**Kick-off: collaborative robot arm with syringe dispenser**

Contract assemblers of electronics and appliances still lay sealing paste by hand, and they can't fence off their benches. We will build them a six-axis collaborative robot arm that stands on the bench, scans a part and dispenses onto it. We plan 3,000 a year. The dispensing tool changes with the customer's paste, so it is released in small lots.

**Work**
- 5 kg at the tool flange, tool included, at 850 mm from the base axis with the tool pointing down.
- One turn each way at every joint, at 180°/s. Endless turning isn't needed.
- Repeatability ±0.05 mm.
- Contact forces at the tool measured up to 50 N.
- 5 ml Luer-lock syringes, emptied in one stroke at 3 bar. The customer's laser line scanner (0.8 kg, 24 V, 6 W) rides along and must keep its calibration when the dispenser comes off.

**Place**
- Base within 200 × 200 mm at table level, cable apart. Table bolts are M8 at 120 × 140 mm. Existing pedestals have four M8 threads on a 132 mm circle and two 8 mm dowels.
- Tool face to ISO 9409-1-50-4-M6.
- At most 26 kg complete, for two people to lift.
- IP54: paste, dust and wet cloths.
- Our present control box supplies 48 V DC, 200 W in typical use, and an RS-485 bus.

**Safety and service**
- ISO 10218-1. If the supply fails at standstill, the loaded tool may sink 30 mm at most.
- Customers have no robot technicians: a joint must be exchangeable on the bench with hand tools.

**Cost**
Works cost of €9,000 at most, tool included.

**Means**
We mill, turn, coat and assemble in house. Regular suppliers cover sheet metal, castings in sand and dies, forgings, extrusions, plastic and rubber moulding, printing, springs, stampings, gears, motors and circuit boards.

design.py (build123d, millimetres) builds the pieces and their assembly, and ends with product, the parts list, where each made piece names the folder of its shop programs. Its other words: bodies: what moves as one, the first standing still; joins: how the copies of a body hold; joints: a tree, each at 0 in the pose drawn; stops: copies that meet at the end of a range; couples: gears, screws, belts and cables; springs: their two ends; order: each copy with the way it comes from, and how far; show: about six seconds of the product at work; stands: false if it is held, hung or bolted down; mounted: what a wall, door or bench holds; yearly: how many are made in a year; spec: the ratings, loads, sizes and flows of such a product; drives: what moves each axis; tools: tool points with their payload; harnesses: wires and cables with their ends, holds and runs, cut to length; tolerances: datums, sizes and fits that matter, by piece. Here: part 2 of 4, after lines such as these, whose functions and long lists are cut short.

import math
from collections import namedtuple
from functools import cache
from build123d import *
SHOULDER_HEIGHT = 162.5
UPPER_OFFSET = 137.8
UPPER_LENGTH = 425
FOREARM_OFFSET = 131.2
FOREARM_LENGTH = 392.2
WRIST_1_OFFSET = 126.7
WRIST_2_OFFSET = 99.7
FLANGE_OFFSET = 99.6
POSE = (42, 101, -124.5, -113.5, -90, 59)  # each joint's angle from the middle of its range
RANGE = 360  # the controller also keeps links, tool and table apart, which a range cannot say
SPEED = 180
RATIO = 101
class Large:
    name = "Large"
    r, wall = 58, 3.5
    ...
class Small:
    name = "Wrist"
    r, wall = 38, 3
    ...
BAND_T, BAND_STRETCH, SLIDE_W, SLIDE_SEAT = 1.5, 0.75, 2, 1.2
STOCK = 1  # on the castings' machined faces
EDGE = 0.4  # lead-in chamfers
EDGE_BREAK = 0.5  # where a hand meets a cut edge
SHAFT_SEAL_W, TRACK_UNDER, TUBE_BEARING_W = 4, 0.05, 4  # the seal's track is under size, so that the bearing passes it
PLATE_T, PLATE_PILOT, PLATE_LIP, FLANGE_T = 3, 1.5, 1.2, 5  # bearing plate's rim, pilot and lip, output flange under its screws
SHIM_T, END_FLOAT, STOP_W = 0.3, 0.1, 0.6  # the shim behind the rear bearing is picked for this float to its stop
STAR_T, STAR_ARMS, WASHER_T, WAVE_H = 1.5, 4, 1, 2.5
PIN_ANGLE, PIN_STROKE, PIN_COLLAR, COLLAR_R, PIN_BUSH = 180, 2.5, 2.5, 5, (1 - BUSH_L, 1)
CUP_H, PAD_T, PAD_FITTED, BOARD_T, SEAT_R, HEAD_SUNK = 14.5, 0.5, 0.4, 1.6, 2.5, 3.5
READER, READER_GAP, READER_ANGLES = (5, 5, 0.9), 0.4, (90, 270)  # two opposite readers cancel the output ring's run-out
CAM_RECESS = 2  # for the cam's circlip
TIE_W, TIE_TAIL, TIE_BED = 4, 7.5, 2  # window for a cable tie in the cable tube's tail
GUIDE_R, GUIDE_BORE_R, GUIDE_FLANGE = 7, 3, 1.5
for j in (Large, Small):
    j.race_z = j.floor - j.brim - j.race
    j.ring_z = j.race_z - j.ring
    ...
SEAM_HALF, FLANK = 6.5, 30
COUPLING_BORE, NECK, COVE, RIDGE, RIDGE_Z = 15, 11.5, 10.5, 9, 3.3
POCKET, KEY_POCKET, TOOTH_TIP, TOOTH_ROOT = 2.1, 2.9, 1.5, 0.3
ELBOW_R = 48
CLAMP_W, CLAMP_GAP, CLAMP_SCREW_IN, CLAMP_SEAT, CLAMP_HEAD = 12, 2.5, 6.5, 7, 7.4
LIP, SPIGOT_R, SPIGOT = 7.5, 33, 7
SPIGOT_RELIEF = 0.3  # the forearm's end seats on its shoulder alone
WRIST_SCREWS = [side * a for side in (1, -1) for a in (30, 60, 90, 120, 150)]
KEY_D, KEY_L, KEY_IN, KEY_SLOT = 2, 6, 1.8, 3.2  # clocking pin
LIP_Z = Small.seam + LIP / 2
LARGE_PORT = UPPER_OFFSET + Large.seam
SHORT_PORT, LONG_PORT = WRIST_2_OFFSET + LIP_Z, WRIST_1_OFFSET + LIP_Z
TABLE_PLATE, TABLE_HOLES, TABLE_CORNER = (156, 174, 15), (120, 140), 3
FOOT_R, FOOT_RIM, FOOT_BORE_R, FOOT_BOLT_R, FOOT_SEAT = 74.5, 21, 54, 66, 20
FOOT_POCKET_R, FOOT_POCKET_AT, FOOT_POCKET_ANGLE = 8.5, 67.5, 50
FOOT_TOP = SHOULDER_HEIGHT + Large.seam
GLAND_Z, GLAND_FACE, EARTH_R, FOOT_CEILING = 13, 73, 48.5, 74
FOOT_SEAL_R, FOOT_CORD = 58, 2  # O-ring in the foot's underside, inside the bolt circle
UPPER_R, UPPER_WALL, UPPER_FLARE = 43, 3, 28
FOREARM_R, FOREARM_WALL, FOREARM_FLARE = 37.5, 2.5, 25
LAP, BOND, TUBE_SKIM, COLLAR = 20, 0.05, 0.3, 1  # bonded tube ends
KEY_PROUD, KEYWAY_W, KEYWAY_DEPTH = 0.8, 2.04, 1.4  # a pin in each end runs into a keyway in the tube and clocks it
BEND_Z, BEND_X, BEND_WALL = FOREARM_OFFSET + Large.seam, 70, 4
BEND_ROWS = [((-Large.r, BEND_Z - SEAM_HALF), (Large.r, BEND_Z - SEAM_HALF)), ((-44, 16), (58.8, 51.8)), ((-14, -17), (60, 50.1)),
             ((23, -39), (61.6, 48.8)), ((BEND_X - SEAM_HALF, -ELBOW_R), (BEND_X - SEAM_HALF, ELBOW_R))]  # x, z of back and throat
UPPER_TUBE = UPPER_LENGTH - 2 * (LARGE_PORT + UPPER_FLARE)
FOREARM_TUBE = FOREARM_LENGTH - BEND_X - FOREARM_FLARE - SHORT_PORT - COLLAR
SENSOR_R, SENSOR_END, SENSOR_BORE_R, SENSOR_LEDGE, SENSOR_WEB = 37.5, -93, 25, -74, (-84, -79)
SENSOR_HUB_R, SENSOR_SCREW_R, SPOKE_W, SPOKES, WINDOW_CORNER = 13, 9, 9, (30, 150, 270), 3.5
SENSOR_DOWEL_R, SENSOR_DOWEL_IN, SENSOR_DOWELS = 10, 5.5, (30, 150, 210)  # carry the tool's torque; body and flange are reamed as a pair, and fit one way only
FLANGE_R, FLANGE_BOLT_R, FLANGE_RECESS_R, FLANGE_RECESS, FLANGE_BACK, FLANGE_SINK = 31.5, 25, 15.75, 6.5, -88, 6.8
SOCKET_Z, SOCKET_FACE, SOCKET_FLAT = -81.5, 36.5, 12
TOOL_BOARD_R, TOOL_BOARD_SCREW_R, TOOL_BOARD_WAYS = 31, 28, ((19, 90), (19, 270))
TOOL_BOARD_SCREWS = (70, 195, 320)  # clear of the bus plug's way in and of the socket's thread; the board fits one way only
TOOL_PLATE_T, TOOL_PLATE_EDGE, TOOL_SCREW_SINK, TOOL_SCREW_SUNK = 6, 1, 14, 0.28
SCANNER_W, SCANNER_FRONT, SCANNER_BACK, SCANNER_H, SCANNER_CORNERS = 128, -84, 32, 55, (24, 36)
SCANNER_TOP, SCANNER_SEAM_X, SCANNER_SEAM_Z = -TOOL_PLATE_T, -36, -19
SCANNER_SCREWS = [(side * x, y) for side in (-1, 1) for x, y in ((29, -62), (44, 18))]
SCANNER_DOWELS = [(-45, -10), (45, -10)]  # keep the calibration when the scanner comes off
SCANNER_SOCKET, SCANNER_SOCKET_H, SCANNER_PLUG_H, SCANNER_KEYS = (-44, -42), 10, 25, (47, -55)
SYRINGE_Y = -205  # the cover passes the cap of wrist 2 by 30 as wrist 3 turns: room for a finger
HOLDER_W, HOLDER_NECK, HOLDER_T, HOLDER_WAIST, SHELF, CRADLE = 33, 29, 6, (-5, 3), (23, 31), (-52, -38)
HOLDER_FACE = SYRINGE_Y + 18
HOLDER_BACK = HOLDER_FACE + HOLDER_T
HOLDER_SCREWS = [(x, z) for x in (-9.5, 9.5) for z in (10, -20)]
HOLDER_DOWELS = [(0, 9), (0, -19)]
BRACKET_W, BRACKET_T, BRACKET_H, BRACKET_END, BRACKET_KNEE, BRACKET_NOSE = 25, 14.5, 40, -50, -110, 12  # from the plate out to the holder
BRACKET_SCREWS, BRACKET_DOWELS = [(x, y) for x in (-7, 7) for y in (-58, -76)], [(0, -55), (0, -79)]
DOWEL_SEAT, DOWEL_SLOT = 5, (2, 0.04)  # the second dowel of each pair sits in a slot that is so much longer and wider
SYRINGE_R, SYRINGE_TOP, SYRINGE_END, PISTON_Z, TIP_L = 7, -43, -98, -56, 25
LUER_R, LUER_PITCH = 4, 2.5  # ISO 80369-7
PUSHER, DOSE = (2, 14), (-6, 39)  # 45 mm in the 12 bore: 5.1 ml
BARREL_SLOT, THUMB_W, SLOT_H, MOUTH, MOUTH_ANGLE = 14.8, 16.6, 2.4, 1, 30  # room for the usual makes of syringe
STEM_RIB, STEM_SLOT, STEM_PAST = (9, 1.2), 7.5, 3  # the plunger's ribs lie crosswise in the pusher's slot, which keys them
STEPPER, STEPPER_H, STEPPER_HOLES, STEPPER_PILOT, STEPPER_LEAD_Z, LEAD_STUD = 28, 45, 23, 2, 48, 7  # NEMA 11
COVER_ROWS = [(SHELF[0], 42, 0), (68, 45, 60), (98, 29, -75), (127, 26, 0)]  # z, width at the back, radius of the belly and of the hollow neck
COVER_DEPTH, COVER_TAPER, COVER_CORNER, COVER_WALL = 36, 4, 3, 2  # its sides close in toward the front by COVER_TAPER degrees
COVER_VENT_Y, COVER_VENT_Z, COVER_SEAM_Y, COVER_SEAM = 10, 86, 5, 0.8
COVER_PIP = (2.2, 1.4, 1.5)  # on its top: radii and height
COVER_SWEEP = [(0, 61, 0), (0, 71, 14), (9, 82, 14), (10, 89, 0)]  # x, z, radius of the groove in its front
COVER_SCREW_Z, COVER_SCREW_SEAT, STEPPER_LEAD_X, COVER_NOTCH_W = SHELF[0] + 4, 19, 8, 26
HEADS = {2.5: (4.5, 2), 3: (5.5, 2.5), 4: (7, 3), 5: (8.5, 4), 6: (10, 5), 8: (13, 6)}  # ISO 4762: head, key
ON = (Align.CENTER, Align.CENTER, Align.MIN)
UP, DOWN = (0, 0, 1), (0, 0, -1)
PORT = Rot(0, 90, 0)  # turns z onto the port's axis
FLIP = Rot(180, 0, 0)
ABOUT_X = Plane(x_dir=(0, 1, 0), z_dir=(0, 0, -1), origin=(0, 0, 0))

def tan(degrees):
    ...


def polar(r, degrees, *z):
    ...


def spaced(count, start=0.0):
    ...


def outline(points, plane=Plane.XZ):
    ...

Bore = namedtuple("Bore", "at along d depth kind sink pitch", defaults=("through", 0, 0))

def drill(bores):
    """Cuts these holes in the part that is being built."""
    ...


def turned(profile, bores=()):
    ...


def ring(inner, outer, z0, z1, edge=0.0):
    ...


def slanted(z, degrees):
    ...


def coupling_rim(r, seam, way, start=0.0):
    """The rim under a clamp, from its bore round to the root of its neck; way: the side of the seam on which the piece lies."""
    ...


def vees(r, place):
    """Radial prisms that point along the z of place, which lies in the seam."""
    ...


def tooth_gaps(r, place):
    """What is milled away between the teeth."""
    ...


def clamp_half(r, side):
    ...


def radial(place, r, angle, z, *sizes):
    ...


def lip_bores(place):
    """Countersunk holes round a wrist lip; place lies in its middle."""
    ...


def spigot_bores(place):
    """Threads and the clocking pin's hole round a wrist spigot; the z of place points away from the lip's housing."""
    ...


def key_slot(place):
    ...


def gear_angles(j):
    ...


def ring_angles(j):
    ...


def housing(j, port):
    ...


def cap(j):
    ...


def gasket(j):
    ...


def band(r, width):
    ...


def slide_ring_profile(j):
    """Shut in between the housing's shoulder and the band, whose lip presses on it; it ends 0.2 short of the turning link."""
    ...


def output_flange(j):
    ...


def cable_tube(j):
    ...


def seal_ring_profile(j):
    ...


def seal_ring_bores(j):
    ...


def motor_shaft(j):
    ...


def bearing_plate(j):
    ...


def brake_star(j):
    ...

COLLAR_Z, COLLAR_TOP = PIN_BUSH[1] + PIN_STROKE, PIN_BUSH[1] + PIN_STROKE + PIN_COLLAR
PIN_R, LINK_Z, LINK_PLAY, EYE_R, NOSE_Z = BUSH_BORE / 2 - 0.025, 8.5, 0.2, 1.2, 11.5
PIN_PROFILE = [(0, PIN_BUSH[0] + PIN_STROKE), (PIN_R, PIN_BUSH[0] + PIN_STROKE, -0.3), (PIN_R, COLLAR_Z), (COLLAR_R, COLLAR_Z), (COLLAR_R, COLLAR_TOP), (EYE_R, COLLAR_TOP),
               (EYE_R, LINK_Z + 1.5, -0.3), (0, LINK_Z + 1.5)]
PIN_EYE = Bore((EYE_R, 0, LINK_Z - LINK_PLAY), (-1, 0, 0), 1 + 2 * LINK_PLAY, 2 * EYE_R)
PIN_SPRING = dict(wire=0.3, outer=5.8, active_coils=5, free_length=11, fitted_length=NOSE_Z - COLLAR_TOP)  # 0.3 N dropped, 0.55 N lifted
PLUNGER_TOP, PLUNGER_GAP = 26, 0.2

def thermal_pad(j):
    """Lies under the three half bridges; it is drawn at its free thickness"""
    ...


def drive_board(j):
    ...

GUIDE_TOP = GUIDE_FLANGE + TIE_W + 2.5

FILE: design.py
def guide_slot():
    """The way for the wires, open to one side, and the open half of the collar."""
    with BuildPart() as slot:
        with BuildSketch(), Locations((GUIDE_R, 0)):
            SlotCenterToCenter(2 * GUIDE_R, 2 * GUIDE_BORE_R)
        extrude(amount=GUIDE_TOP, both=True)
        with Locations((TIE_BED - GUIDE_BORE_R + GUIDE_R, 0, GUIDE_FLANGE)):
            Box(2 * GUIDE_R, 2 * GUIDE_R, GUIDE_TOP - GUIDE_FLANGE, align=ON)
    return slot.part


def make_cable_guide():
    """A split grommet in the board's middle, z from the board's top. The bus wires are tied into its half collar, clear of the cable tube's edge."""
    under, collar = -BOARD_T - 0.05, GUIDE_BORE_R + 2
    with BuildPart() as guide:
        revolve(outline([(0, under - 0.8), (GUIDE_R, under - 0.8), (GUIDE_R + 0.7, under - 0.3), (GUIDE_R + 0.7, under), (GUIDE_R + 0.1, under), (GUIDE_R + 0.1, 0), (GUIDE_R + 1.2, 0),
                         (GUIDE_R + 1.2, GUIDE_FLANGE, 0.5), (collar, GUIDE_FLANGE), (collar, GUIDE_TOP - 1.5), (collar + 1, GUIDE_TOP - 1.5), (collar + 1, GUIDE_TOP, 0.5), (0, GUIDE_TOP)]), Axis.Z)
        add(guide_slot(), mode=Mode.SUBTRACT)
    return guide.part


def standoff(length):
    with BuildPart() as post:
        with BuildSketch():
            RegularPolygon(2.75, 6, major_radius=False, rotation=30)
        extrude(amount=length)
        Cylinder(1.5, 6, align=(Align.CENTER, Align.CENTER, Align.MAX))
        drill([Bore((0, 0, length), DOWN, 3, 7.5, "flat")])
    return post.part


def set_screw(d, length):
    with BuildPart() as part:
        revolve(outline([(0, -length), (d / 2, -length, -0.12 * d), (d / 2, 0), (0, 0)]), Axis.Z)
        with BuildSketch():
            RegularPolygon(d / 4, 6, major_radius=False)
        extrude(amount=-0.55 * d, mode=Mode.SUBTRACT)
    return part.part


def screw(d, length, countersunk=False):
    head, key = HEADS[d]
    top = 0 if countersunk else d
    shape = [(d / 2, -0.62 * d), (1.12 * d, 0)] if countersunk else [(d / 2, 0), (head / 2, 0), (head / 2, d, -0.1 * d)]
    with BuildPart() as part:
        revolve(outline([(0, -length), (d / 2, -length, -0.12 * d), *shape, (0, top)]), Axis.Z)
        with BuildSketch(Plane.XY.offset(top)):
            RegularPolygon(key / 2 * (0.8 if countersunk else 1), 6, major_radius=False)
        extrude(amount=-0.55 * d, mode=Mode.SUBTRACT)
    return part.part


def dowel(d, length):
    return turned([(0, 0), (d / 2, 0, -0.1 * d), (d / 2, length, -0.1 * d), (0, length)])


# ---- Foot
FOOT_PROFILE = [*coupling_rim(Large.r, FOOT_TOP, -1), (Large.r, FOOT_TOP - SEAM_HALF, -EDGE), (Large.r, FOOT_TOP - SEAM_HALF - 4, 10), (FOOT_R, FOOT_RIM, 10), (FOOT_R, 0, -0.8),
                *[(FOOT_SEAL_R + side * 0.7 * FOOT_CORD, deep * FOOT_CORD) for side, deep in ((1, 0), (1, 0.75), (-1, 0.75), (-1, 0))],
                (FOOT_BORE_R, 0, -1), (FOOT_BORE_R, FOOT_CEILING, 1), (Large.r - COUPLING_BORE, FOOT_CEILING, -EDGE)]
FOOT_BOLTS = spaced(4, 45)
FOOT_BORES = [*[Bore(polar(FOOT_BOLT_R, angle, 0), UP, 8.5, FOOT_SEAT) for angle in FOOT_BOLTS], Bore((FOOT_BOLT_R, 0, 0), UP, 8, 9, "dowel")]
FOOT_SLOT = (10, 8.04, 9)  # the second dowel's seat: length, width, depth
EARTH_THREAD = Bore((0, -EARTH_R, FOOT_CEILING), UP, 4, 7, "tap")
GLAND_BORES = [Bore((0, FOOT_R + 0.5, GLAND_Z), (0, -1, 0), 23, FOOT_R + 0.5 - GLAND_FACE, "flat"), Bore((0, GLAND_FACE, GLAND_Z), (0, -1, 0), 16, 20.5, "tap through", 0, 1.5)]


def foot_pocket():
    apex = FOOT_POCKET_AT - FOOT_POCKET_R / math.sin(math.radians(FOOT_POCKET_ANGLE))
    return [(apex + 22, 22 * tan(FOOT_POCKET_ANGLE)), (apex, 0, FOOT_POCKET_R), (apex + 22, -22 * tan(FOOT_POCKET_ANGLE))]


def make_foot():
    with BuildPart() as foot:
        revolve(outline(FOOT_PROFILE), Axis.Z)
        with BuildSketch(Plane.XY.offset(FOOT_SEAT)), Locations([Rot(0, 0, angle) for angle in FOOT_BOLTS]):
            add(outline(foot_pocket(), Plane.XY))
        extrude(amount=FOOT_TOP, mode=Mode.SUBTRACT)
        with BuildSketch(), Locations((-FOOT_BOLT_R, 0)):
            SlotOverall(*FOOT_SLOT[:2])
        extrude(amount=FOOT_SLOT[2], mode=Mode.SUBTRACT)
        add(vees(Large.r, Pos(0, 0, FOOT_TOP) * FLIP), mode=Mode.SUBTRACT)
        drill([*FOOT_BORES, EARTH_THREAD, *GLAND_BORES])
    return foot.part


TABLE_BORES = [*[Bore(polar(FOOT_BOLT_R, angle, TABLE_PLATE[2]), DOWN, 8, TABLE_PLATE[2], "tap through") for angle in FOOT_BOLTS],
               *[Bore(polar(FOOT_BOLT_R, angle, TABLE_PLATE[2]), DOWN, 8, 9, "dowel") for angle in spaced(2)],
               *[Bore((x * TABLE_HOLES[0] / 2, y * TABLE_HOLES[1] / 2, TABLE_PLATE[2]), DOWN, 9, TABLE_PLATE[2]) for x in (-1, 1) for y in (-1, 1)]]


def make_table_plate():
    with BuildPart() as plate:
        with BuildSketch():
            RectangleRounded(*TABLE_PLATE[:2], TABLE_CORNER)
        extrude(amount=TABLE_PLATE[2])
        chamfer(plate.edges().group_by(Axis.Z)[-1], EDGE_BREAK)
        drill(TABLE_BORES)
    return plate.part


def make_cable_gland():
    with BuildPart() as gland:
        revolve(outline([(4.1, -9), (8, -9), (8, 6), (9.5, 6), (9.5, 22, 4), (4.1, 22)]), Axis.Z)
        for z, height in ((0, 4), (7, 8)):
            with BuildSketch(Plane.XY.offset(z)):
                RegularPolygon(9.6, 6, major_radius=False)
                Circle(6, mode=Mode.SUBTRACT)
            extrude(amount=height)
    return gland.part


# ---- Tubes and elbow
def tube_profile(r, wall, length):
    seat = r - wall + TUBE_SKIM
    return [(r, 0), (r, length), (seat, length, -EDGE), (seat, length - LAP - 1), (r - wall, length - LAP - 2), (r - wall, LAP + 2), (seat, LAP + 1), (seat, 0, -EDGE)]


def keyway(r, wall):
    seat, half = r - wall + TUBE_SKIM, KEYWAY_W / 2
    return [(seat - 1, -half), (seat + KEYWAY_DEPTH, -half, 0.8), (seat + KEYWAY_DEPTH, half, 0.8), (seat - 1, half)]


def arm_tube(r, wall, length):
    with BuildPart() as tube:
        revolve(outline(tube_profile(r, wall, length), Plane.YZ), Axis.Z)
        for z in (0, length):
            extrude(outline(keyway(r, wall), Plane.XY.offset(z)), KEY_SLOT, both=True, mode=Mode.SUBTRACT)
    return tube.part


def key_bore(tube_r, wall, shoulder, angle=0):
    """For the pin that clocks a tube's end."""
    return radial(Location(), tube_r - wall + TUBE_SKIM, angle, shoulder + KEY_IN, KEY_D, KEY_L - KEY_PROUD, "dowel")


def flare_profile(r, tube_r, wall, length):
    """A tube's toothed end, z from the seam."""
    spigot, bore = tube_r - wall + TUBE_SKIM - BOND, tube_r - wall - 2.5
    return [*coupling_rim(r, 0, 1, -TOOTH_TIP), (r, SEAM_HALF, -EDGE), (r, SEAM_HALF + 4, 2), (tube_r, length - 3, 6), (tube_r, length), (spigot, length),
            (spigot, length + LAP, -0.8), (bore, length + LAP, -0.8), (bore, length - 5), (r - 9, SEAM_HALF + 7), (r - 9, SEAM_HALF + 4), (r - COUPLING_BORE, SEAM_HALF + 4)]


def flare(r, tube_r, wall, length):
    with BuildPart() as end:
        revolve(outline(flare_profile(r, tube_r, wall, length)), Axis.Z)
        add(tooth_gaps(r, FLIP), mode=Mode.SUBTRACT)
        drill([key_bore(tube_r, wall, length)])
    return end.part


FOREARM_SPIGOT_R = FOREARM_R - FOREARM_WALL + TUBE_SKIM - BOND
FOREARM_END_PROFILE = [(25, SPIGOT_RELIEF - SPIGOT, -1), (SPIGOT_R - 0.02, SPIGOT_RELIEF - SPIGOT, -0.5), (SPIGOT_R - 0.02, 0), (FOREARM_R, 0), (FOREARM_R, COLLAR), (FOREARM_SPIGOT_R, COLLAR),
                       (FOREARM_SPIGOT_R, COLLAR + LAP, -0.8), (32.5, COLLAR + LAP, -0.8), (32.5, 8), (25, 1)]
FOREARM_END_BORES = [*spigot_bores(Pos(0, 0, -LIP / 2)), key_bore(FOREARM_R, FOREARM_WALL, COLLAR, 180)]


def bend_body(inset):
    sections = []
    for back, throat in BEND_ROWS:
        a, b = Vector(back[0], 0, back[1]), Vector(throat[0], 0, throat[1])
        sections.append(Wire.make_circle((b - a).length / 2 - inset, Plane((a + b) / 2, x_dir=b - a, z_dir=(b - a).cross(Vector(0, 1, 0)))))
    return Solid.make_loft(sections)


@cache
def bend_skin():
    with BuildPart() as skin:
        add(bend_body(0))
        for r, seam, plane in ((Large.r, BEND_Z, Plane.XY), (ELBOW_R, BEND_X, Plane.YZ)):
            with BuildSketch(plane.offset(seam - SEAM_HALF)):
                Circle(r)
            extrude(amount=STOCK)
            with BuildSketch(plane.offset(seam - SEAM_HALF + STOCK)):
                Circle(r - RIDGE + STOCK)
            extrude(amount=SEAM_HALF)
    return skin.part


@cache
def bend_room(past=2):
    with BuildPart() as room:
        add(bend_body(BEND_WALL))
        for seam, plane in ((BEND_Z, Plane.XY), (BEND_X, Plane.YZ)):
            split(bisect_by=plane.offset(seam - SEAM_HALF - BEND_WALL), keep=Keep.BOTTOM)
        for r, seam, plane in ((Large.r, BEND_Z, Plane.XY), (ELBOW_R, BEND_X, Plane.YZ)):
            with BuildSketch(plane.offset(seam - SEAM_HALF - BEND_WALL)):
                Circle(r - COUPLING_BORE - STOCK)
            extrude(amount=SEAM_HALF + BEND_WALL + past)
    return room.part


def make_elbow_bend():
    with BuildPart() as bend:
        add(bend_skin())
        add(bend_room(), mode=Mode.SUBTRACT)
        for r, seam, plane, axis in ((Large.r, BEND_Z, Plane.XZ, Axis.Z), (ELBOW_R, BEND_X, ABOUT_X, Axis.X)):
            inside = seam - SEAM_HALF - BEND_WALL - 1
            revolve(outline([(0, inside), (r - COUPLING_BORE, inside), *coupling_rim(r, seam, -1), (r + 1, seam - SEAM_HALF), (r + 1, seam + 2), (0, seam + 2)], plane),
                    axis, mode=Mode.SUBTRACT)
        add(vees(Large.r, Pos(0, 0, BEND_Z) * FLIP) + vees(ELBOW_R, PORT * Pos(0, 0, BEND_X) * FLIP), mode=Mode.SUBTRACT)
    return bend.part


# ---- Tool flange unit
SENSOR_PROFILE = [(SPIGOT_R, LIP_Z, -EDGE), (Small.r - BAND_T, LIP_Z), (Small.r - BAND_T, LIP_Z - LIP), (SENSOR_R, LIP_Z - LIP), (SENSOR_R, SENSOR_END, -1.5),
                  (FLANGE_R + 0.3, SENSOR_END, -EDGE), (FLANGE_R + 0.3, FLANGE_BACK + 0.5), (SENSOR_BORE_R, FLANGE_BACK + 0.5), (SENSOR_BORE_R, SENSOR_WEB[0]), (5, SENSOR_WEB[0], -EDGE),
                  (5, SENSOR_WEB[1]), (SENSOR_BORE_R, SENSOR_WEB[1]), (SENSOR_BORE_R, SENSOR_LEDGE), (TOOL_BOARD_R + 0.6, SENSOR_LEDGE), (TOOL_BOARD_R + 0.6, LIP_Z - SPIGOT),
                  (SPIGOT_R, LIP_Z - SPIGOT)]
SENSOR_DOWEL_BORES = [Bore(polar(SENSOR_DOWEL_R, angle, SENSOR_WEB[1]), DOWN, 3, SENSOR_WEB[1] - SENSOR_WEB[0] + SENSOR_DOWEL_IN, "dowel") for angle in SENSOR_DOWELS]
SENSOR_BORES = [*[Bore(polar(SENSOR_SCREW_R, angle, SENSOR_WEB[1]), DOWN, 3.3, SENSOR_WEB[1] - SENSOR_WEB[0]) for angle in spaced(6)],
                *[Bore(polar(TOOL_BOARD_SCREW_R, angle, SENSOR_LEDGE), DOWN, 2.5, 5.5, "tap") for angle in TOOL_BOARD_SCREWS]]
SOCKET_BORES = [Bore((0, SOCKET_FACE, SOCKET_Z), (0, -1, 0), 8, 13.5, "tap through", 0, 1)]


def sensor_windows():
    with BuildSketch() as windows:
        Circle(SENSOR_BORE_R - 0.5)
        Circle(SENSOR_HUB_R + 1, mode=Mode.SUBTRACT)
        with Locations([Rot(0, 0, angle) * Pos(SENSOR_BORE_R, 0) for angle in SPOKES]):
            Rectangle(SENSOR_BORE_R + 5, SPOKE_W, mode=Mode.SUBTRACT)
        fillet([v for v in windows.vertices() if abs(v.Y) > 0.01], WINDOW_CORNER)
    return windows.sketch


def make_sensor_body():
    with BuildPart() as body:
        revolve(outline(SENSOR_PROFILE), Axis.Z)
        extrude(Pos(0, 0, SENSOR_WEB[0]) * sensor_windows(), SENSOR_WEB[1] - SENSOR_WEB[0], mode=Mode.SUBTRACT)
        with Locations((0, SOCKET_FACE + 1, SOCKET_Z)):
            Box(SENSOR_R, 2, SOCKET_FLAT, mode=Mode.SUBTRACT)
        drill([*SENSOR_BORES, *SENSOR_DOWEL_BORES, *SOCKET_BORES, *lip_bores(Pos(0, 0, Small.seam))])
        add(key_slot(Pos(0, 0, Small.seam)), mode=Mode.SUBTRACT)
    return body.part


FLANGE_SEAL_Z = -90.3
TOOL_FLANGE_PROFILE = [(0, FLANGE_RECESS - FLANGE_OFFSET), (FLANGE_RECESS_R, FLANGE_RECESS - FLANGE_OFFSET), (FLANGE_RECESS_R, -FLANGE_OFFSET, -0.5), (FLANGE_R, -FLANGE_OFFSET, -0.5),
                       (FLANGE_R, FLANGE_SEAL_Z - 1), (FLANGE_R - 0.9, FLANGE_SEAL_Z - 1), (FLANGE_R - 0.9, FLANGE_SEAL_Z + 1), (FLANGE_R, FLANGE_SEAL_Z + 1), (FLANGE_R, FLANGE_BACK, -0.3),
                       (SENSOR_HUB_R, FLANGE_BACK, 1), (SENSOR_HUB_R, SENSOR_WEB[0]), (4.98, SENSOR_WEB[0]), (4.98, SENSOR_WEB[0] + 3, -EDGE), (0, SENSOR_WEB[0] + 3)]
TOOL_FLANGE_BORES = [*[Bore(polar(FLANGE_BOLT_R, angle, -FLANGE_OFFSET), UP, 6, 7.6, "tap", FLANGE_SINK) for angle in spaced(4, 45)],
                     Bore((0, FLANGE_BOLT_R, -FLANGE_OFFSET), UP, 6, 6.5, "dowel", FLANGE_SINK),
                     *[Bore(polar(SENSOR_SCREW_R, angle, SENSOR_WEB[0]), DOWN, 3, 6, "tap") for angle in spaced(6)]]


def make_gauge_foil():
    """Two full bridges of strain gauges for each spoke, on one foil"""
    with BuildPart() as foil:
        with BuildSketch():
            Circle(SENSOR_HUB_R + 0.8)
            with Locations([Rot(0, 0, angle) * Pos(18, 0) for angle in SPOKES]):
                Rectangle(11, 6)
            Circle(SENSOR_HUB_R - 0.8, mode=Mode.SUBTRACT)
        extrude(amount=0.3)
    return foil.part


def make_tool_board():
    with BuildPart() as board:
        Cylinder(TOOL_BOARD_R, BOARD_T, align=ON)
        with Locations([polar(*way) for way in TOOL_BOARD_WAYS]):
            Hole(3.5)
        with Locations([polar(TOOL_BOARD_SCREW_R, angle) for angle in TOOL_BOARD_SCREWS]):
            Hole(1.35)
    return board.part


def make_tool_socket():
    """Contacts and key are not drawn"""
    return turned([(0, -7), (4, -7), (4, 0), (5, 0), (5, 2.5), (4, 2.5), (4, 9), (3, 9), (3, 3), (0, 3)])


def make_tool_plug():
    """An angled M8 plug, z from the socket's seat."""
    with BuildPart() as plug:
        revolve(outline([(4, 3.5), (5.2, 3.5), (5.2, 11), (4.5, 11), (4.5, 23, 2), (0, 23), (0, 9), (4, 9)]), Axis.Z)
        with Locations(Pos(0, 0, 17) * PORT):
            Cone(4, 3.2, 16, align=ON)
    return plug.part


# ---- Dispenser and scanner
def dowel_seats(d, first, second, along):
    """A reamed hole for the first of two dowels, and the mouth of the second's slot, which points at it."""
    slot = SlotOverall(d + DOWEL_SLOT[0], d + DOWEL_SLOT[1]).face()
    return Bore(first, along, d, DOWEL_SEAT, "dowel"), Plane(second, x_dir=Vector(first) - Vector(second), z_dir=along) * slot


SCANNER_SIDE = [(SCANNER_W / 2, y, r) for y, r in zip((SCANNER_FRONT, SCANNER_BACK), SCANNER_CORNERS)]
SCANNER_PLAN = [(-x, y, r) for x, y, r in SCANNER_SIDE[::-1]] + SCANNER_SIDE
TOOL_PLATE_BORES = [*[Bore(polar(FLANGE_BOLT_R, angle, SCANNER_TOP), UP, 6.6, TOOL_PLATE_T, "through", TOOL_SCREW_SINK) for angle in spaced(4, 45)],
                    *[Bore((*p, SCANNER_TOP), UP, d, TOOL_PLATE_T, kind) for places, d, kind in (
                        ([(0, FLANGE_BOLT_R)], 6, "ream"), (SCANNER_SCREWS, 5.5, "through"), ((SCANNER_SOCKET, SCANNER_KEYS), 20, "through"),
                        (SCANNER_DOWELS, 4, "ream"), (BRACKET_DOWELS, 3, "ream"), (BRACKET_SCREWS, 4, "tap through")) for p in places]]
TOOL_PILOT_R, TOOL_PILOT = FLANGE_RECESS_R - 0.03, 3


def make_tool_plate():
    with BuildPart() as plate:
        extrude(outline(SCANNER_PLAN, Plane.XY.offset(SCANNER_TOP)), TOOL_PLATE_T, dir=UP)
        chamfer(plate.edges().group_by(Axis.Z)[-1], TOOL_PLATE_EDGE)
        revolve(outline([(0, 0), (TOOL_PILOT_R, 0), (TOOL_PILOT_R, TOOL_PILOT, -EDGE), (0, TOOL_PILOT)]), Axis.Z)
        drill(TOOL_PLATE_BORES)
    return plate.part


BRACKET_PROFILE = [(BRACKET_END, BRACKET_T, -2), (BRACKET_END, 0), (BRACKET_KNEE, 0, 20), (HOLDER_BACK + BRACKET_NOSE, BRACKET_T - BRACKET_H, 4),
                   (HOLDER_BACK, BRACKET_T - BRACKET_H), (HOLDER_BACK, BRACKET_T)]
BRACKET_SEATS = [dowel_seats(3, *[(x, y, 0) for x, y in BRACKET_DOWELS], UP), dowel_seats(3, *[(x, HOLDER_BACK, z) for x, z in HOLDER_DOWELS], (0, 1, 0))]
BRACKET_BORES = [*[Bore((*p, 0), UP, 4.5, BRACKET_T) for p in BRACKET_SCREWS],
                 *[Bore((x, HOLDER_BACK, z), (0, 1, 0), 3, 7, "tap") for x, z in HOLDER_SCREWS], *[hole for hole, _ in BRACKET_SEATS]]


def make_dispenser_bracket():
    """Stands on the tool plate and carries the dispenser, so that the scanner bears no load"""
    with BuildPart() as bracket:
        extrude(outline(BRACKET_PROFILE, Plane.YZ), BRACKET_W / 2, both=True)
        for hole, slot in BRACKET_SEATS:
            extrude(slot, DOWEL_SEAT, dir=hole.along, mode=Mode.SUBTRACT)
        drill(BRACKET_BORES)
    return bracket.part


SCANNER_THREADS = [Bore((*p, SCANNER_TOP), DOWN, 5, 9, "flat") for p in SCANNER_SCREWS]
SCANNER_HOLE, SCANNER_SLOT = dowel_seats(4.02, *[(*p, SCANNER_TOP) for p in SCANNER_DOWELS], DOWN)


def make_scanner():
    half, bottom, middle = SCANNER_W / 2, SCANNER_TOP - SCANNER_H, (SCANNER_FRONT + SCANNER_BACK) / 2
    with BuildPart() as scanner:
        side = [(half, SCANNER_TOP), (half, SCANNER_TOP - 24, 40), (half - 20, bottom, 24)]
        extrude(outline(side + [(-p[0], *p[1:]) for p in side[::-1]], Plane.XZ.offset(-SCANNER_FRONT)), SCANNER_BACK - SCANNER_FRONT, dir=(0, 1, 0))
        fillet([e for e in scanner.edges() if e.center().Z < SCANNER_TOP - 1 and abs(e.center().Y - middle) > 1], 4)
        extrude(outline([(x * 0.998, y + math.copysign(0.1, y), r) for x, y, r in SCANNER_PLAN], Plane.XY.offset(bottom)), SCANNER_H, dir=UP, mode=Mode.INTERSECT)
        with BuildSketch(Plane.XY.offset(SCANNER_SEAM_Z)):  # seams of its case
            with Locations((half + 10, middle)):
                Rectangle(SCANNER_W, SCANNER_W)
            add(outline([(x - math.copysign(1, x), y - math.copysign(1, y), r - 1) for x, y, r in SCANNER_PLAN], Plane.XY), mode=Mode.SUBTRACT)
        extrude(amount=1.5, mode=Mode.SUBTRACT)
        with Locations((SCANNER_SEAM_X, SCANNER_FRONT, bottom)):
            Box(1.5, 2, SCANNER_H, align=ON, mode=Mode.SUBTRACT)
        with Locations((-18, middle, bottom), (18, middle, bottom)):
            Box(22, 34, 2, mode=Mode.SUBTRACT)  # windows of laser and camera
        with Locations((*SCANNER_SOCKET, SCANNER_TOP)):
            Cylinder(6, SCANNER_SOCKET_H, align=ON)
        with Locations((*SCANNER_KEYS, SCANNER_TOP)):
            Cylinder(9, 8, align=ON)
        extrude(SCANNER_SLOT, DOWEL_SEAT, dir=DOWN, mode=Mode.SUBTRACT)
        drill([*SCANNER_THREADS, SCANNER_HOLE])
    return scanner.part


def make_scanner_plug():
    return turned([(6, 2), (7.5, 2, -0.5), (7.5, 12, -0.5), (6.5, 12), (6.5, 14), (7.2, 14), (7.2, 20, -0.5), (4.5, 20), (3.5, SCANNER_PLUG_H), (0, SCANNER_PLUG_H),
                   (0, SCANNER_SOCKET_H), (6, SCANNER_SOCKET_H)])


SHELF_FRONT, CRADLE_FRONT, WING_SLOT = SYRINGE_Y - 15, SYRINGE_Y - 9, (SYRINGE_TOP - SLOT_H, SYRINGE_TOP)
WING_T, WING_ROOM, CRADLE_CORNER, HOLDER_DOWEL_IN = 1.9, 8.6, 3, 3.5
STEPPER_SCREWS = [(x * STEPPER_HOLES / 2, SYRINGE_Y + y * STEPPER_HOLES / 2) for x in (-1, 1) for y in (-1, 1)]
HOLDER_OUTLINE = [(HOLDER_W / 2, SHELF[1]), (-HOLDER_W / 2, SHELF[1]), (-HOLDER_W / 2, HOLDER_WAIST[1]), (-HOLDER_NECK / 2, HOLDER_WAIST[0], 10), (-HOLDER_NECK / 2, CRADLE[0]),
                  (HOLDER_NECK / 2, CRADLE[0]), (HOLDER_NECK / 2, HOLDER_WAIST[0], 10), (HOLDER_W / 2, HOLDER_WAIST[1])]
SYRINGE_SCREWS = [(x, SYRINGE_Y) for x in (-11, 11)]  # clamp the barrel's wings against the cradle's upper jaw
VEE = SYRINGE_R * math.sqrt(2)  # the barrel lies in a 90 degree vee
BARREL_SEAT = [(BARREL_SLOT / 2, -12), (BARREL_SLOT / 2, VEE - BARREL_SLOT / 2, 4), (0, VEE, 4), (-BARREL_SLOT / 2, VEE - BARREL_SLOT / 2, 4), (-BARREL_SLOT / 2, -12)]
HOLDER_BORES = [*[b for x, z in HOLDER_SCREWS for b in (Bore((x, HOLDER_FACE, z), (0, 1, 0), 6, 3.5, "flat"), Bore((x, HOLDER_FACE + 3.5, z), (0, 1, 0), 3.4, HOLDER_T - 3.5))],
                *[Bore((*p, SHELF[1]), DOWN, 2.9, SHELF[1] - SHELF[0]) for p in STEPPER_SCREWS], Bore((0, SYRINGE_Y, SHELF[1]), DOWN, 22, SHELF[1] - SHELF[0], "flat"),
                *[Bore((x, y, CRADLE[0]), UP, 4, CRADLE[1] - CRADLE[0]) for x, y in STEPPER_SCREWS if y > SYRINGE_Y],  # the driver's way to the stepper screws
                *[Bore((x, HOLDER_BACK, z), (0, -1, 0), 3, HOLDER_DOWEL_IN, "dowel") for x, z in HOLDER_DOWELS],
                *[Bore((*p, CRADLE[0]), UP, 4, WING_SLOT[0] - CRADLE[0], "tap through") for p in SYRINGE_SCREWS]]
COVER_THREADS = [Bore((side * HOLDER_W / 2, SYRINGE_Y, COVER_SCREW_Z), (-side, 0, 0), 3, 6.5, "tap through") for side in (-1, 1)]  # open into the motor's pilot bore
MOUTH_DEPTH = (SLOT_H / 2 + MOUTH) / tan(MOUTH_ANGLE)


def mouth(y, slot):
    """The vee that flares a slot's mouth."""
    return outline([(y, slot[0] - MOUTH), (y + MOUTH_DEPTH, sum(slot) / 2), (y, slot[1] + MOUTH)], Plane.YZ)


def make_syringe_holder():
    with BuildPart() as holder:
        extrude(outline(HOLDER_OUTLINE, Plane.XZ.offset(-HOLDER_BACK)), HOLDER_BACK - SHELF_FRONT, dir=(0, -1, 0))
        extrude(outline([(HOLDER_FACE, SHELF[0]), (HOLDER_FACE, CRADLE[1]), (CRADLE_FRONT, CRADLE[1]), (CRADLE_FRONT, WING_SLOT[1]), (SYRINGE_Y + WING_ROOM, WING_SLOT[1]),
                         (SYRINGE_Y + WING_ROOM, WING_SLOT[0]), (CRADLE_FRONT, WING_SLOT[0]), (CRADLE_FRONT, CRADLE[0]), (SHELF_FRONT, CRADLE[0]), (SHELF_FRONT, SHELF[0])], Plane.YZ),
                HOLDER_W, both=True, mode=Mode.SUBTRACT)
        chamfer([e for e in holder.edges().filter_by(Axis.Z) if abs(e.center().Y - CRADLE_FRONT) < 0.01], CRADLE_CORNER)
        extrude(mouth(CRADLE_FRONT, WING_SLOT), HOLDER_W, both=True, mode=Mode.SUBTRACT)
        extrude(outline(BARREL_SEAT, Plane((0, SYRINGE_Y, CRADLE[0]))), CRADLE[1] - CRADLE[0], dir=UP, mode=Mode.SUBTRACT)
        drill(HOLDER_BORES + COVER_THREADS)
    return holder.part


PUSHER_W, PUSHER_Y = 20, (SYRINGE_Y - 11, HOLDER_FACE - 0.2)  # its back runs on the holder and keeps the lead screw from turning
THUMB_SLOT = (PUSHER[0] + 4 - SLOT_H, PUSHER[0] + 4)
PUSHER_THREAD = Bore((0, SYRINGE_Y, PUSHER[1]), DOWN, 4, PUSHER[1] - THUMB_SLOT[1], "tap through")


def make_pusher():
    with BuildPart() as pusher:
        with Locations((0, sum(PUSHER_Y) / 2, PUSHER[0])):
            Box(PUSHER_W, PUSHER_Y[1] - PUSHER_Y[0], PUSHER[1] - PUSHER[0], align=ON)
        fillet(pusher.edges().filter_by(Axis.Z), 3)
        for width, past, z0, z1 in ((STEM_SLOT, STEM_PAST, PUSHER[0], THUMB_SLOT[0]), (THUMB_W, 0, *THUMB_SLOT)):
            with BuildSketch(Plane.XY.offset(z0)), Locations((0, SYRINGE_Y + past - 10)):
                SlotCenterToCenter(20, width, rotation=90)
            extrude(amount=z1 - z0, mode=Mode.SUBTRACT)
        extrude(mouth(PUSHER_Y[0], THUMB_SLOT), PUSHER_W, both=True, mode=Mode.SUBTRACT)
        drill([PUSHER_THREAD])
    return pusher.part


COVER_TOP = COVER_ROWS[-1][0]


def cover_face(y, inset):
    """The bottle-shaped outline of its back or front."""
    less = inset + (COVER_DEPTH / 2 - y) * tan(COVER_TAPER)
    side = [(width / 2 - less, min(z, COVER_TOP - inset), abs(r - inset) if r else 0) for z, width, r in COVER_ROWS]
    return outline(side + [(-x, z, r) for x, z, r in side[::-1]], Plane.XZ.offset(-y))


@cache
def cover_body(inset):
    with BuildPart() as body:
        loft([cover_face(side * (COVER_DEPTH / 2 - inset), inset) for side in (1, -1)], ruled=True)
        fillet([e for e in body.edges() if abs(e.center().X) > 1 and abs(e.center().Y) > 1], COVER_CORNER - inset)
    return body.part


def cover_notch():
    """The back is open round the shelf and both cables: the cover lifts off alone, and the motor has air"""
    half = [(HOLDER_W / 2 + 0.3, SHELF[0]), (HOLDER_W / 2 + 0.3, SHELF[1]), (COVER_NOTCH_W / 2, SHELF[1]), (COVER_NOTCH_W / 2, STEPPER_LEAD_Z + 6, 3)]
    return Solid.extrude(outline(half + [(-p[0], *p[1:]) for p in half[::-1]], Plane.XZ.offset(-STEPPER / 2)), (0, 6, 0))

def cover_grooves():
    """The seam over its sides and top, and the sweep in its front."""
    with BuildPart() as grooves:
        with Locations((0, COVER_SEAM_Y, SHELF[0])):
            Box(2 * HOLDER_W, 2 * COVER_SEAM, COVER_TOP, align=ON)
        extrude(outline([(x + side * COVER_SEAM, z, r) for side in (1, -1) for x, z, r in COVER_SWEEP[::side]]), COVER_DEPTH, dir=(0, -1, 0))
        add(cover_body(COVER_SEAM), mode=Mode.SUBTRACT)
    return grooves.part


COVER_BORES = [*[Bore((side * (COVER_SCREW_SEAT + 2), 0, COVER_SCREW_Z), (-side, 0, 0), *sizes) for side in (-1, 1) for sizes in ((6, 2, "flat"), (3.4, 5))],
               Bore((COVER_SCREW_SEAT, COVER_VENT_Y, COVER_VENT_Z), (-1, 0, 0), 5, 6)]


def make_dispenser_cover():
    foot, top, height = COVER_PIP
    with BuildPart() as cover:
        add(cover_body(0))
        add(cover_grooves(), mode=Mode.SUBTRACT)
        add(cover_body(COVER_WALL), mode=Mode.SUBTRACT)
        add(cover_notch(), mode=Mode.SUBTRACT)
        with Locations([(side * (HOLDER_W / 2 + 1.1), 0, SHELF[0]) for side in (-1, 1)]):
            Box(2, 8, SHELF[1] - SHELF[0], align=ON)  # pads that its screws draw against the shelf
        revolve(outline([(0, COVER_TOP), (foot, COVER_TOP), (top, COVER_TOP + height, 1), (0, COVER_TOP + height)]), Axis.Z)
        drill(COVER_BORES)
    return cover.part


STEPPER_THREADS = [Bore((x, y - SYRINGE_Y, SHELF[1]), UP, 2.5, 5, "flat") for x, y in STEPPER_SCREWS]


def make_linear_stepper():
    with BuildPart() as motor:
        with Locations((0, 0, SHELF[1])):
            Box(STEPPER, STEPPER, STEPPER_H, align=ON)
            chamfer(motor.edges().filter_by(Axis.Z), 1.5)
            Cylinder(10.95, 2 * STEPPER_PILOT)
        Hole(2.55)
        drill(STEPPER_THREADS)
    return motor.part


def make_lead_screw():
    collar, top = SHELF[1] - STEPPER_PILOT + DOSE[0], SHELF[1] + STEPPER_H + DOSE[1]
    return turned([(0, PUSHER[1] - LEAD_STUD), (2, PUSHER[1] - LEAD_STUD), (2, PUSHER[1]), (4, PUSHER[1]), (4, collar), (2.5, collar), (2.5, top), (4, top), (4, top + 2), (0, top + 2)])


def make_syringe_barrel():
    with BuildPart() as barrel:
        with BuildSketch(Plane.XY.offset(SYRINGE_TOP)):
            RectangleRounded(28, 16, 5)
            Circle(SYRINGE_R - 0.5, mode=Mode.SUBTRACT)
        extrude(amount=-WING_T)
        revolve(outline([(SYRINGE_R - 1, SYRINGE_TOP), (SYRINGE_R, SYRINGE_TOP), (SYRINGE_R, SYRINGE_END), (5.5, SYRINGE_END - 2), (5.5, SYRINGE_END - 10),
                         (LUER_R, SYRINGE_END - 10), (LUER_R, SYRINGE_END - 3), (2.2, SYRINGE_END - 3), (2, SYRINGE_END - 11), (1, SYRINGE_END - 11), (1, SYRINGE_END - 1),
                         (SYRINGE_R - 1, SYRINGE_END + 1)]), Axis.Z)  # ISO 80369-7 Luer lock
        with Locations([(0, -SYRINGE_R - 0.2 * (k % 2), SYRINGE_END + 1 + k * 500 / (math.pi * (SYRINGE_R - 1) ** 2)) for k in range(11)]):
            Box(SYRINGE_R, 0.6, 0.4, mode=Mode.SUBTRACT)  # a tick each half millilitre
    return barrel.part


def make_syringe_plunger():
    with BuildPart() as plunger:
        with BuildSketch(Plane.XY.offset(PISTON_Z + 3)):
            for angle in (-45, 45):
                Rectangle(*STEM_RIB, rotation=angle)
        extrude(amount=THUMB_SLOT[1] - PISTON_Z - 3)
        with Locations((0, 0, THUMB_SLOT[1] - WING_T)):
            Cylinder(7.8, WING_T, align=ON)
        with Locations((0, 0, PISTON_Z + 3)):
            Cylinder(SYRINGE_R - 1.4, 1, align=ON)
    return plunger.part


def make_syringe_piston():
    return turned([(0, PISTON_Z - 3.9), (1, PISTON_Z - 3.9), (SYRINGE_R - 1.02, PISTON_Z - 1.9), (SYRINGE_R - 1.02, PISTON_Z + 3), (0, PISTON_Z + 3)])


def make_dispensing_tip():
    z = SYRINGE_END - 3
    return turned([(2.2, z), (LUER_R, z), (LUER_R, z - 6), (3.6, z - 9), (0.8, z - TIP_L), (0.4, z - TIP_L), (2, z - 8)])


# ---- The pieces that the two joint sizes and the links make from the shapes above
def make_large_housing():
    return housing(Large, LARGE_PORT)


def make_wrist_housing():
    return housing(Small, SHORT_PORT)


def make_long_wrist_housing():
    return housing(Small, LONG_PORT)


def make_large_cap():
    return cap(Large)


def make_wrist_cap():
    return cap(Small)


def make_large_gasket():
    return gasket(Large)


def make_wrist_gasket():
    return gasket(Small)


def make_large_sliding_ring():
    return turned(slide_ring_profile(Large))


def make_wrist_sliding_ring():
    return turned(slide_ring_profile(Small))


def make_large_output_flange():
    return output_flange(Large)


def make_wrist_output_flange():
    return output_flange(Small)


def make_large_cable_tube():
    return cable_tube(Large)


def make_wrist_cable_tube():
    return cable_tube(Small)


def make_large_seal_ring():
    return turned(seal_ring_profile(Large), seal_ring_bores(Large))


def make_wrist_seal_ring():
    return turned(seal_ring_profile(Small), seal_ring_bores(Small))


def make_large_motor_shaft():
    return motor_shaft(Large)


def make_wrist_motor_shaft():
    return motor_shaft(Small)


def make_large_bearing_plate():
    return bearing_plate(Large)


def make_wrist_bearing_plate():
    return bearing_plate(Small)


def make_large_brake_star():
    return brake_star(Large)


def make_wrist_brake_star():
    return brake_star(Small)


def make_large_thermal_pad():
    return thermal_pad(Large)


def make_wrist_thermal_pad():
    return thermal_pad(Small)


def make_large_drive_board():
    return drive_board(Large)


def make_wrist_drive_board():
    return drive_board(Small)


def make_large_clamp():
    return clamp_half(Large.r, 1)


def make_large_tapped_clamp():
    return clamp_half(Large.r, -1)


def make_large_band():
    return band(Large.r, 2 * SEAM_HALF)


def make_elbow_clamp():
    return clamp_half(ELBOW_R, 1)


def make_elbow_tapped_clamp():
    return clamp_half(ELBOW_R, -1)


def make_elbow_band():
    return band(ELBOW_R, 2 * SEAM_HALF)


def make_wrist_band():
    return band(Small.r, LIP)


def make_brake_pin():
    return turned(PIN_PROFILE, [PIN_EYE])


def make_brake_spring():
    """Drawn as the room that its coils take"""
    return ring(PIN_SPRING["outer"] / 2 - PIN_SPRING["wire"], PIN_SPRING["outer"] / 2, 0, PIN_SPRING["fitted_length"])


def make_upper_tube():
    return arm_tube(UPPER_R, UPPER_WALL, UPPER_TUBE)


def make_forearm_tube():
    return arm_tube(FOREARM_R, FOREARM_WALL, FOREARM_TUBE)


def make_upper_tube_flare():
    return flare(Large.r, UPPER_R, UPPER_WALL, UPPER_FLARE)


def make_forearm_flare():
    return flare(ELBOW_R, FOREARM_R, FOREARM_WALL, FOREARM_FLARE)


def make_forearm_end():
    return turned(FOREARM_END_PROFILE, FOREARM_END_BORES)


def make_tool_flange():
    return turned(TOOL_FLANGE_PROFILE, TOOL_FLANGE_BORES + SENSOR_DOWEL_BORES)


FOOT = Pos(0, 0, TABLE_PLATE[2])
ONTO_PORT = Rot(0, -90, 0)
OUT_1 = FOOT * Pos(0, 0, SHOULDER_HEIGHT)
CASE_1 = OUT_1 * Rot(0, 0, 180 + POSE[0])
OUT_2 = CASE_1 * Pos(UPPER_OFFSET, 0, 0) * PORT
CASE_2 = OUT_2 * Rot(0, 0, 90 + POSE[1])
CASE_3 = CASE_2 * Pos(UPPER_LENGTH, 0, 0) * Rot(0, 0, 180)
OUT_3 = CASE_3 * Rot(0, 0, 180 + POSE[2])
BEND = OUT_3 * Pos(0, 0, -FOREARM_OFFSET)
CASE_4 = BEND * Pos(FOREARM_LENGTH, 0, 0) * Rot(0, 180, 0)
OUT_4 = CASE_4 * Rot(0, 0, 270 + POSE[3])
CASE_5 = OUT_4 * Pos(0, 0, -WRIST_1_OFFSET) * ONTO_PORT
OUT_5 = CASE_5 * Rot(0, 0, 180 + POSE[4])
CASE_6 = OUT_5 * Pos(0, 0, -WRIST_2_OFFSET) * ONTO_PORT
OUT_6 = CASE_6 * Rot(0, 0, 180 + POSE[5])
TOOL = OUT_6 * Pos(0, 0, -FLANGE_OFFSET)
SYRINGE = TOOL * Pos(0, SYRINGE_Y, 0)

Module = namedtuple("Module", "name size housing case out case_body out_body")
MODULES = [Module("base", Large, "Large housing", CASE_1, OUT_1, "shoulder link", "foot"),
           Module("shoulder", Large, "Large housing", CASE_2, OUT_2, "upper arm", "shoulder link"),
           Module("elbow", Large, "Large housing", CASE_3, OUT_3, "upper arm", "forearm"),
           Module("wrist 1", Small, "Wrist housing", CASE_4, OUT_4, "forearm", "wrist 1 link"),
           Module("wrist 2", Small, "Long wrist housing", CASE_5, OUT_5, "wrist 1 link", "wrist 2 link"),
           Module("wrist 3", Small, "Wrist housing", CASE_6, OUT_6, "wrist 2 link", "tool")]

PLACES, BODIES, JOINS, ORDER = {}, {"foot": []}, [], []
JOINTS, COUPLES, DRIVES, STOPS, SPRINGS = [], [], [], [], []


def at(frame, *point):
    return [round(v, 4) for v in (frame * Pos(*point)).position]


def way(frame, *direction):
    return [round(v, 8) for v in (frame * Pos(*direction)).position - frame.position]


def fit(piece, body, *places):
    """Places copies of a piece on a body, and gives their names."""
    known = PLACES.setdefault(piece, [])
    names = [f"{piece}-{len(known) + k + 1}" for k in range(len(places))]
    known += places
    BODIES.setdefault(body, []).extend(names)
    return names


def put(steps, names, source, travel, onto=None, join=None):
    steps.append({"put": names, "from": source, "travel": travel})
    if join:
        JOINS.append([names[0], onto[0], join])
    return names


def group(name):
    ORDER.append({"group": name, "steps": []})
    return ORDER[-1]["steps"]


def bench(name, first):
    """A smaller group that is built before the one in hand."""
    ORDER.insert(-1, {"group": name, "steps": [{"put": first}]})
    return ORDER[-2]["steps"]


def around(frame, r, angles, z, turn=Location()):
    return [frame * Rot(0, 0, angle) * Pos(r, 0, z) * turn for angle in angles]


def build_joint(m):
    """One joint module, built on the bench: motor from the back, gear from the front, then brake, encoders and board."""
    j, case, out, steps = m.size, m.case, m.out, group(m.name + " joint")
    spinning, sliding, slipping = m.name + " rotor", m.name + " brake", m.name + " brake star"
    back, front, far = way(case, *UP), way(case, *DOWN), 130

    def fixed(piece, z=0.0):
        return fit(f"{j.name} {piece}", m.case_body, case * Pos(0, 0, z))

    def spins(piece, z=0.0):
        return fit(f"{j.name} {piece}", spinning, case * Pos(0, 0, z))

    def turns(piece, z=0.0):
        return fit(f"{j.name} {piece}", m.out_body, out * Pos(0, 0, z))

    shell = fit(m.housing, m.case_body, case)
    steps.append({"put": shell})
    coils = put(steps, fixed("stator"), back, far, shell, "glue")
    shaft = spins("motor shaft")
    aside = bench(m.name + " shaft", shaft)
    magnets = put(aside, spins("rotor"), back, far, shaft, "glue")
    for z, source in ((j.front_z - j.bearing_w, front), (j.rear_z, back)):  # pressed by their inner rings; the outer rings slide
        put(aside, spins("bearing inner ring", z) + fixed("bearing outer ring", z), source, far, shaft, "press")
    put(aside, spins("tube bearing outer ring", j.shaft_end - TUBE_BEARING_W) + turns("tube bearing inner ring", j.shaft_end - TUBE_BEARING_W), back, far, shaft, "press")
    put(aside, spins("tube seal"), front, far, shaft, "press")
    put(steps, [f"@{m.name} shaft"], back, far)
    put(steps, fixed("bearing shim", j.shim_z), back, far)
    put(steps, fixed("preload washer", j.shim_z + SHIM_T), back, far)
    plate, brake = fixed("bearing plate"), case * Pos(*polar(j.pin_r, PIN_ANGLE, j.deck))
    aside = bench(m.name + " plate", plate)
    bush = put(aside, fit("Brake pin bush", m.case_body, brake * Pos(0, 0, PIN_BUSH[0])), back, 30, plate, "press")
    for place in around(case, j.column_r, j.dowels, j.board_z + BOARD_T + PAD_FITTED - KEY_L):
        put(aside, fit("Clocking pin", m.case_body, place), back, 20, plate, "press")
    put(steps, [f"@{m.name} plate"], back, far)
    put(steps, fit("Plate screw", m.case_body, *around(case, j.column_r, j.fixings, j.board_z - HEAD_SUNK)), back, far)
    put(steps, [fit(f"Standoff {post}", m.case_body, *around(case, j.column_r, [angle], j.board_z - PAD_FITTED))[0] for angle, post in zip(j.columns, j.posts)], back, far)

    put(steps, fixed("shaft seal"), front, far, shell, "press")  # seals, bushes and dowels are sold oversize and drawn at their nominal size
    put(steps, fixed("brim O-ring", j.floor - 0.375 * j.cord), front, far)
    cam, flex, rigid = spins("wave generator"), fixed("flexspline"), turns("circular spline")
    put(steps, cam + flex + fixed("outer race") + fixed("crossed rollers") + turns("inner race") + rigid, front, far)
    put(steps, spins("circlip", j.cam_z + CAM_RECESS - j.clip_t), front, far, shaft, "snap")
    carrier = fixed("seal ring")
    put(bench(m.name + " seal", carrier), fixed("output seal"), back, 20, carrier, "press")
    put(steps, [f"@{m.name} seal"], front, far)
    put(steps, fit(f"{j.name} gear screw", m.case_body, *around(case, j.gear_screw_r, gear_angles(j), j.screw_seat, FLIP)), front, far)
    put(steps, turns("spline O-ring", j.ring_z + 0.375 * j.cord), front, far)
    flange = turns("output flange")
    tube = put(bench(m.name + " output", flange), turns("cable tube"), back, 30, flange, "glue")
    put(steps, [f"@{m.name} output"], front, far)
    put(steps, fit(f"{j.name} output screw", m.out_body, *around(out, j.ring_screw_r, ring_angles(j), j.ring_z - FLANGE_T, FLIP)), front, far)
    if j is Small:
        put(steps, fit("Clocking pin", m.out_body, out * Pos(SPIGOT_R - 3, 0, LIP_Z - KEY_IN) * PORT), way(out, 1, 0, 0), 20, flange, "press")

    put(steps, spins("friction washer", j.star_z - WASHER_T), back, far)
    star = put(steps, fit(j.name + " brake star", slipping, case * Pos(0, 0, j.star_z)), back, far)
    washer = put(steps, spins("friction washer", j.star_z + STAR_T), back, far)
    put(steps, spins("brake wave spring", j.code_z - WAVE_H), back, far)
    put(steps, spins("motor encoder ring", j.code_z), back, far)
    put(steps, spins("circlip", j.clip_z), back, far, shaft, "snap")
    put(steps, turns("output encoder ring"), back, far, tube, "press")  # a light fit, up to its lip: it is drawn off for service
    plunger = fit("Solenoid plunger", sliding, brake)
    aside = bench(m.name + " pin", plunger)
    pin = put(aside, fit("Brake pin", sliding, brake), front, 10)
    cross = put(aside, fit("Cross pin", sliding, brake * Pos(-2, 0, LINK_Z) * PORT), way(case, 1, 0, 0), 10, plunger, "press")
    JOINS.append([cross[0], pin[0], "linked"])  # fork and cross pin close a shackle through the pin's eye
    put(steps, [f"@{m.name} pin"], back, far)
    spring = put(steps, fit("Brake spring", m.case_body, brake * Pos(0, 0, COLLAR_TOP)), back, far)
    put(steps, fit(j.name + " gasket", m.case_body, case * slanted(j.rim, j.slope).location), back, far, shell, "glue")  # by its self-adhesive back, on the milled rim
    put(steps, fixed("thermal pad", j.board_z - PAD_FITTED), back, far, plate, "glue")  # by its self-adhesive back
    board = fixed("drive board", j.board_z)
    aside = bench(m.name + " board", board)
    readers = put(aside, fit("Encoder reader", m.case_body, *around(case, j.reader_r, READER_ANGLES, j.board_z))
                  + fit("Motor encoder reader", m.case_body, *around(case, j.motor_reader_r, [j.motor_reader_angle], j.board_z)), front, 15)
    JOINS.extend([name, board[0], "solder"] for name in readers)
    solenoid = put(aside, fit("Solenoid", m.case_body, brake), back, 30)
    put(aside, fit("Solenoid nut", m.case_body, brake * Pos(0, 0, CUP_H)), front, 15)
    put(steps, [f"@{m.name} board"], back, far)
    put(steps, fit("Drive board screw", m.case_body, *around(case, j.column_r, j.seats, j.board_z + BOARD_T)), back, far)
    put(steps, fit("Cable guide", m.case_body, case * Pos(0, 0, j.board_z + BOARD_T) * Rot(0, 0, -90)), back, far, board, "snap")

    k = MODULES.index(m)
    parent, child = (m.out_body, m.case_body) if k < 2 else (m.case_body, m.out_body)  # base and shoulder stand on their outputs
    axis = {"type": "hinge", "at": at(case, 0, 0, j.race_z), "axis": back}
    JOINTS.extend([{"name": m.name, "on": parent, "moves": child, **axis, "range": [-RANGE - POSE[k], RANGE - POSE[k]]},
                   {"name": spinning, "on": m.case_body, "moves": spinning, **axis},
                   {"name": slipping, "on": spinning, "moves": slipping, **axis, "at": at(case, 0, 0, j.star_z + STAR_T / 2), "holds_by": washer + star},
                   {"name": sliding, "type": "slide", "on": m.case_body, "moves": sliding, "at": at(brake, 0, 0, 0), "axis": front, "range": [-PLUNGER_GAP, PIN_STROKE]}])
    COUPLES.append({"follows": spinning, "drive": m.name, "ratio": -RATIO if k < 2 else RATIO, "between": cam + (flex if k < 2 else rigid), "unit": True})
    DRIVES.extend([{"joint": m.name, "by": coils + magnets, "rated": j.rated, "peak": j.peak, "speed": SPEED, "brake": True},
                   {"joint": sliding, "by": solenoid + plunger, "rated": 0.6, "peak": 2, "speed": 200}])  # its pull on 6 V at full stroke, and seated
    STOPS.extend([{"joint": sliding, "at": -PLUNGER_GAP, "between": plunger + solenoid}, {"joint": sliding, "at": PIN_STROKE, "between": pin + bush}])
    SPRINGS.append({"copy": spring[0], "from": [m.case_body, at(brake, 0, 0, NOSE_Z)], "to": [sliding, at(brake, 0, 0, COLLAR_TOP)]})


def close_clamp(size, r, body, seam):
    side = way(seam, 0, 1, 0)
    put(ORDER, fit(size + " tapped clamp", body, seam), way(seam, 0, -1, 0), 70)
    put(ORDER, fit(size + " clamp", body, seam), side, 70)
    put(ORDER, fit("Clamp screw", body, *[seam * Pos(x * (r - CLAMP_SCREW_IN), CLAMP_SEAT, 0) * Rot(-90, 0, 0) for x in (1, -1)]), side, 60)
    BANDS.append(fit(size + " band", body, seam))


def close_lip(body, seam):
    for place in around(seam, Small.r - BAND_T, WRIST_SCREWS, 0, PORT):
        put(ORDER, fit("Wrist screw", body, place), way(place, *UP), 12)
    BANDS.append(fit("Wrist band", body, seam))


def mount_joint(m, source):
    put(ORDER, [f"@{m.name} joint"], source, 60)


def bond_end(steps, piece, body, place, tube, *bores):
    """Pins a tube's end in these holes, and bonds it into the tube."""
    end = fit(piece, body, place)
    aside = bench("pinned " + end[0], end)
    for bore in bores:
        seat = place * Plane(bore.at, z_dir=-Vector(bore.along)).offset(-bore.depth).location
        put(aside, fit("Clocking pin", body, seat), way(seat, *UP), 20, end, "press")
    put(steps, ["@pinned " + end[0]], way(place, *DOWN), 40)
    JOINS.append([end[0], tube[0], "glue"])
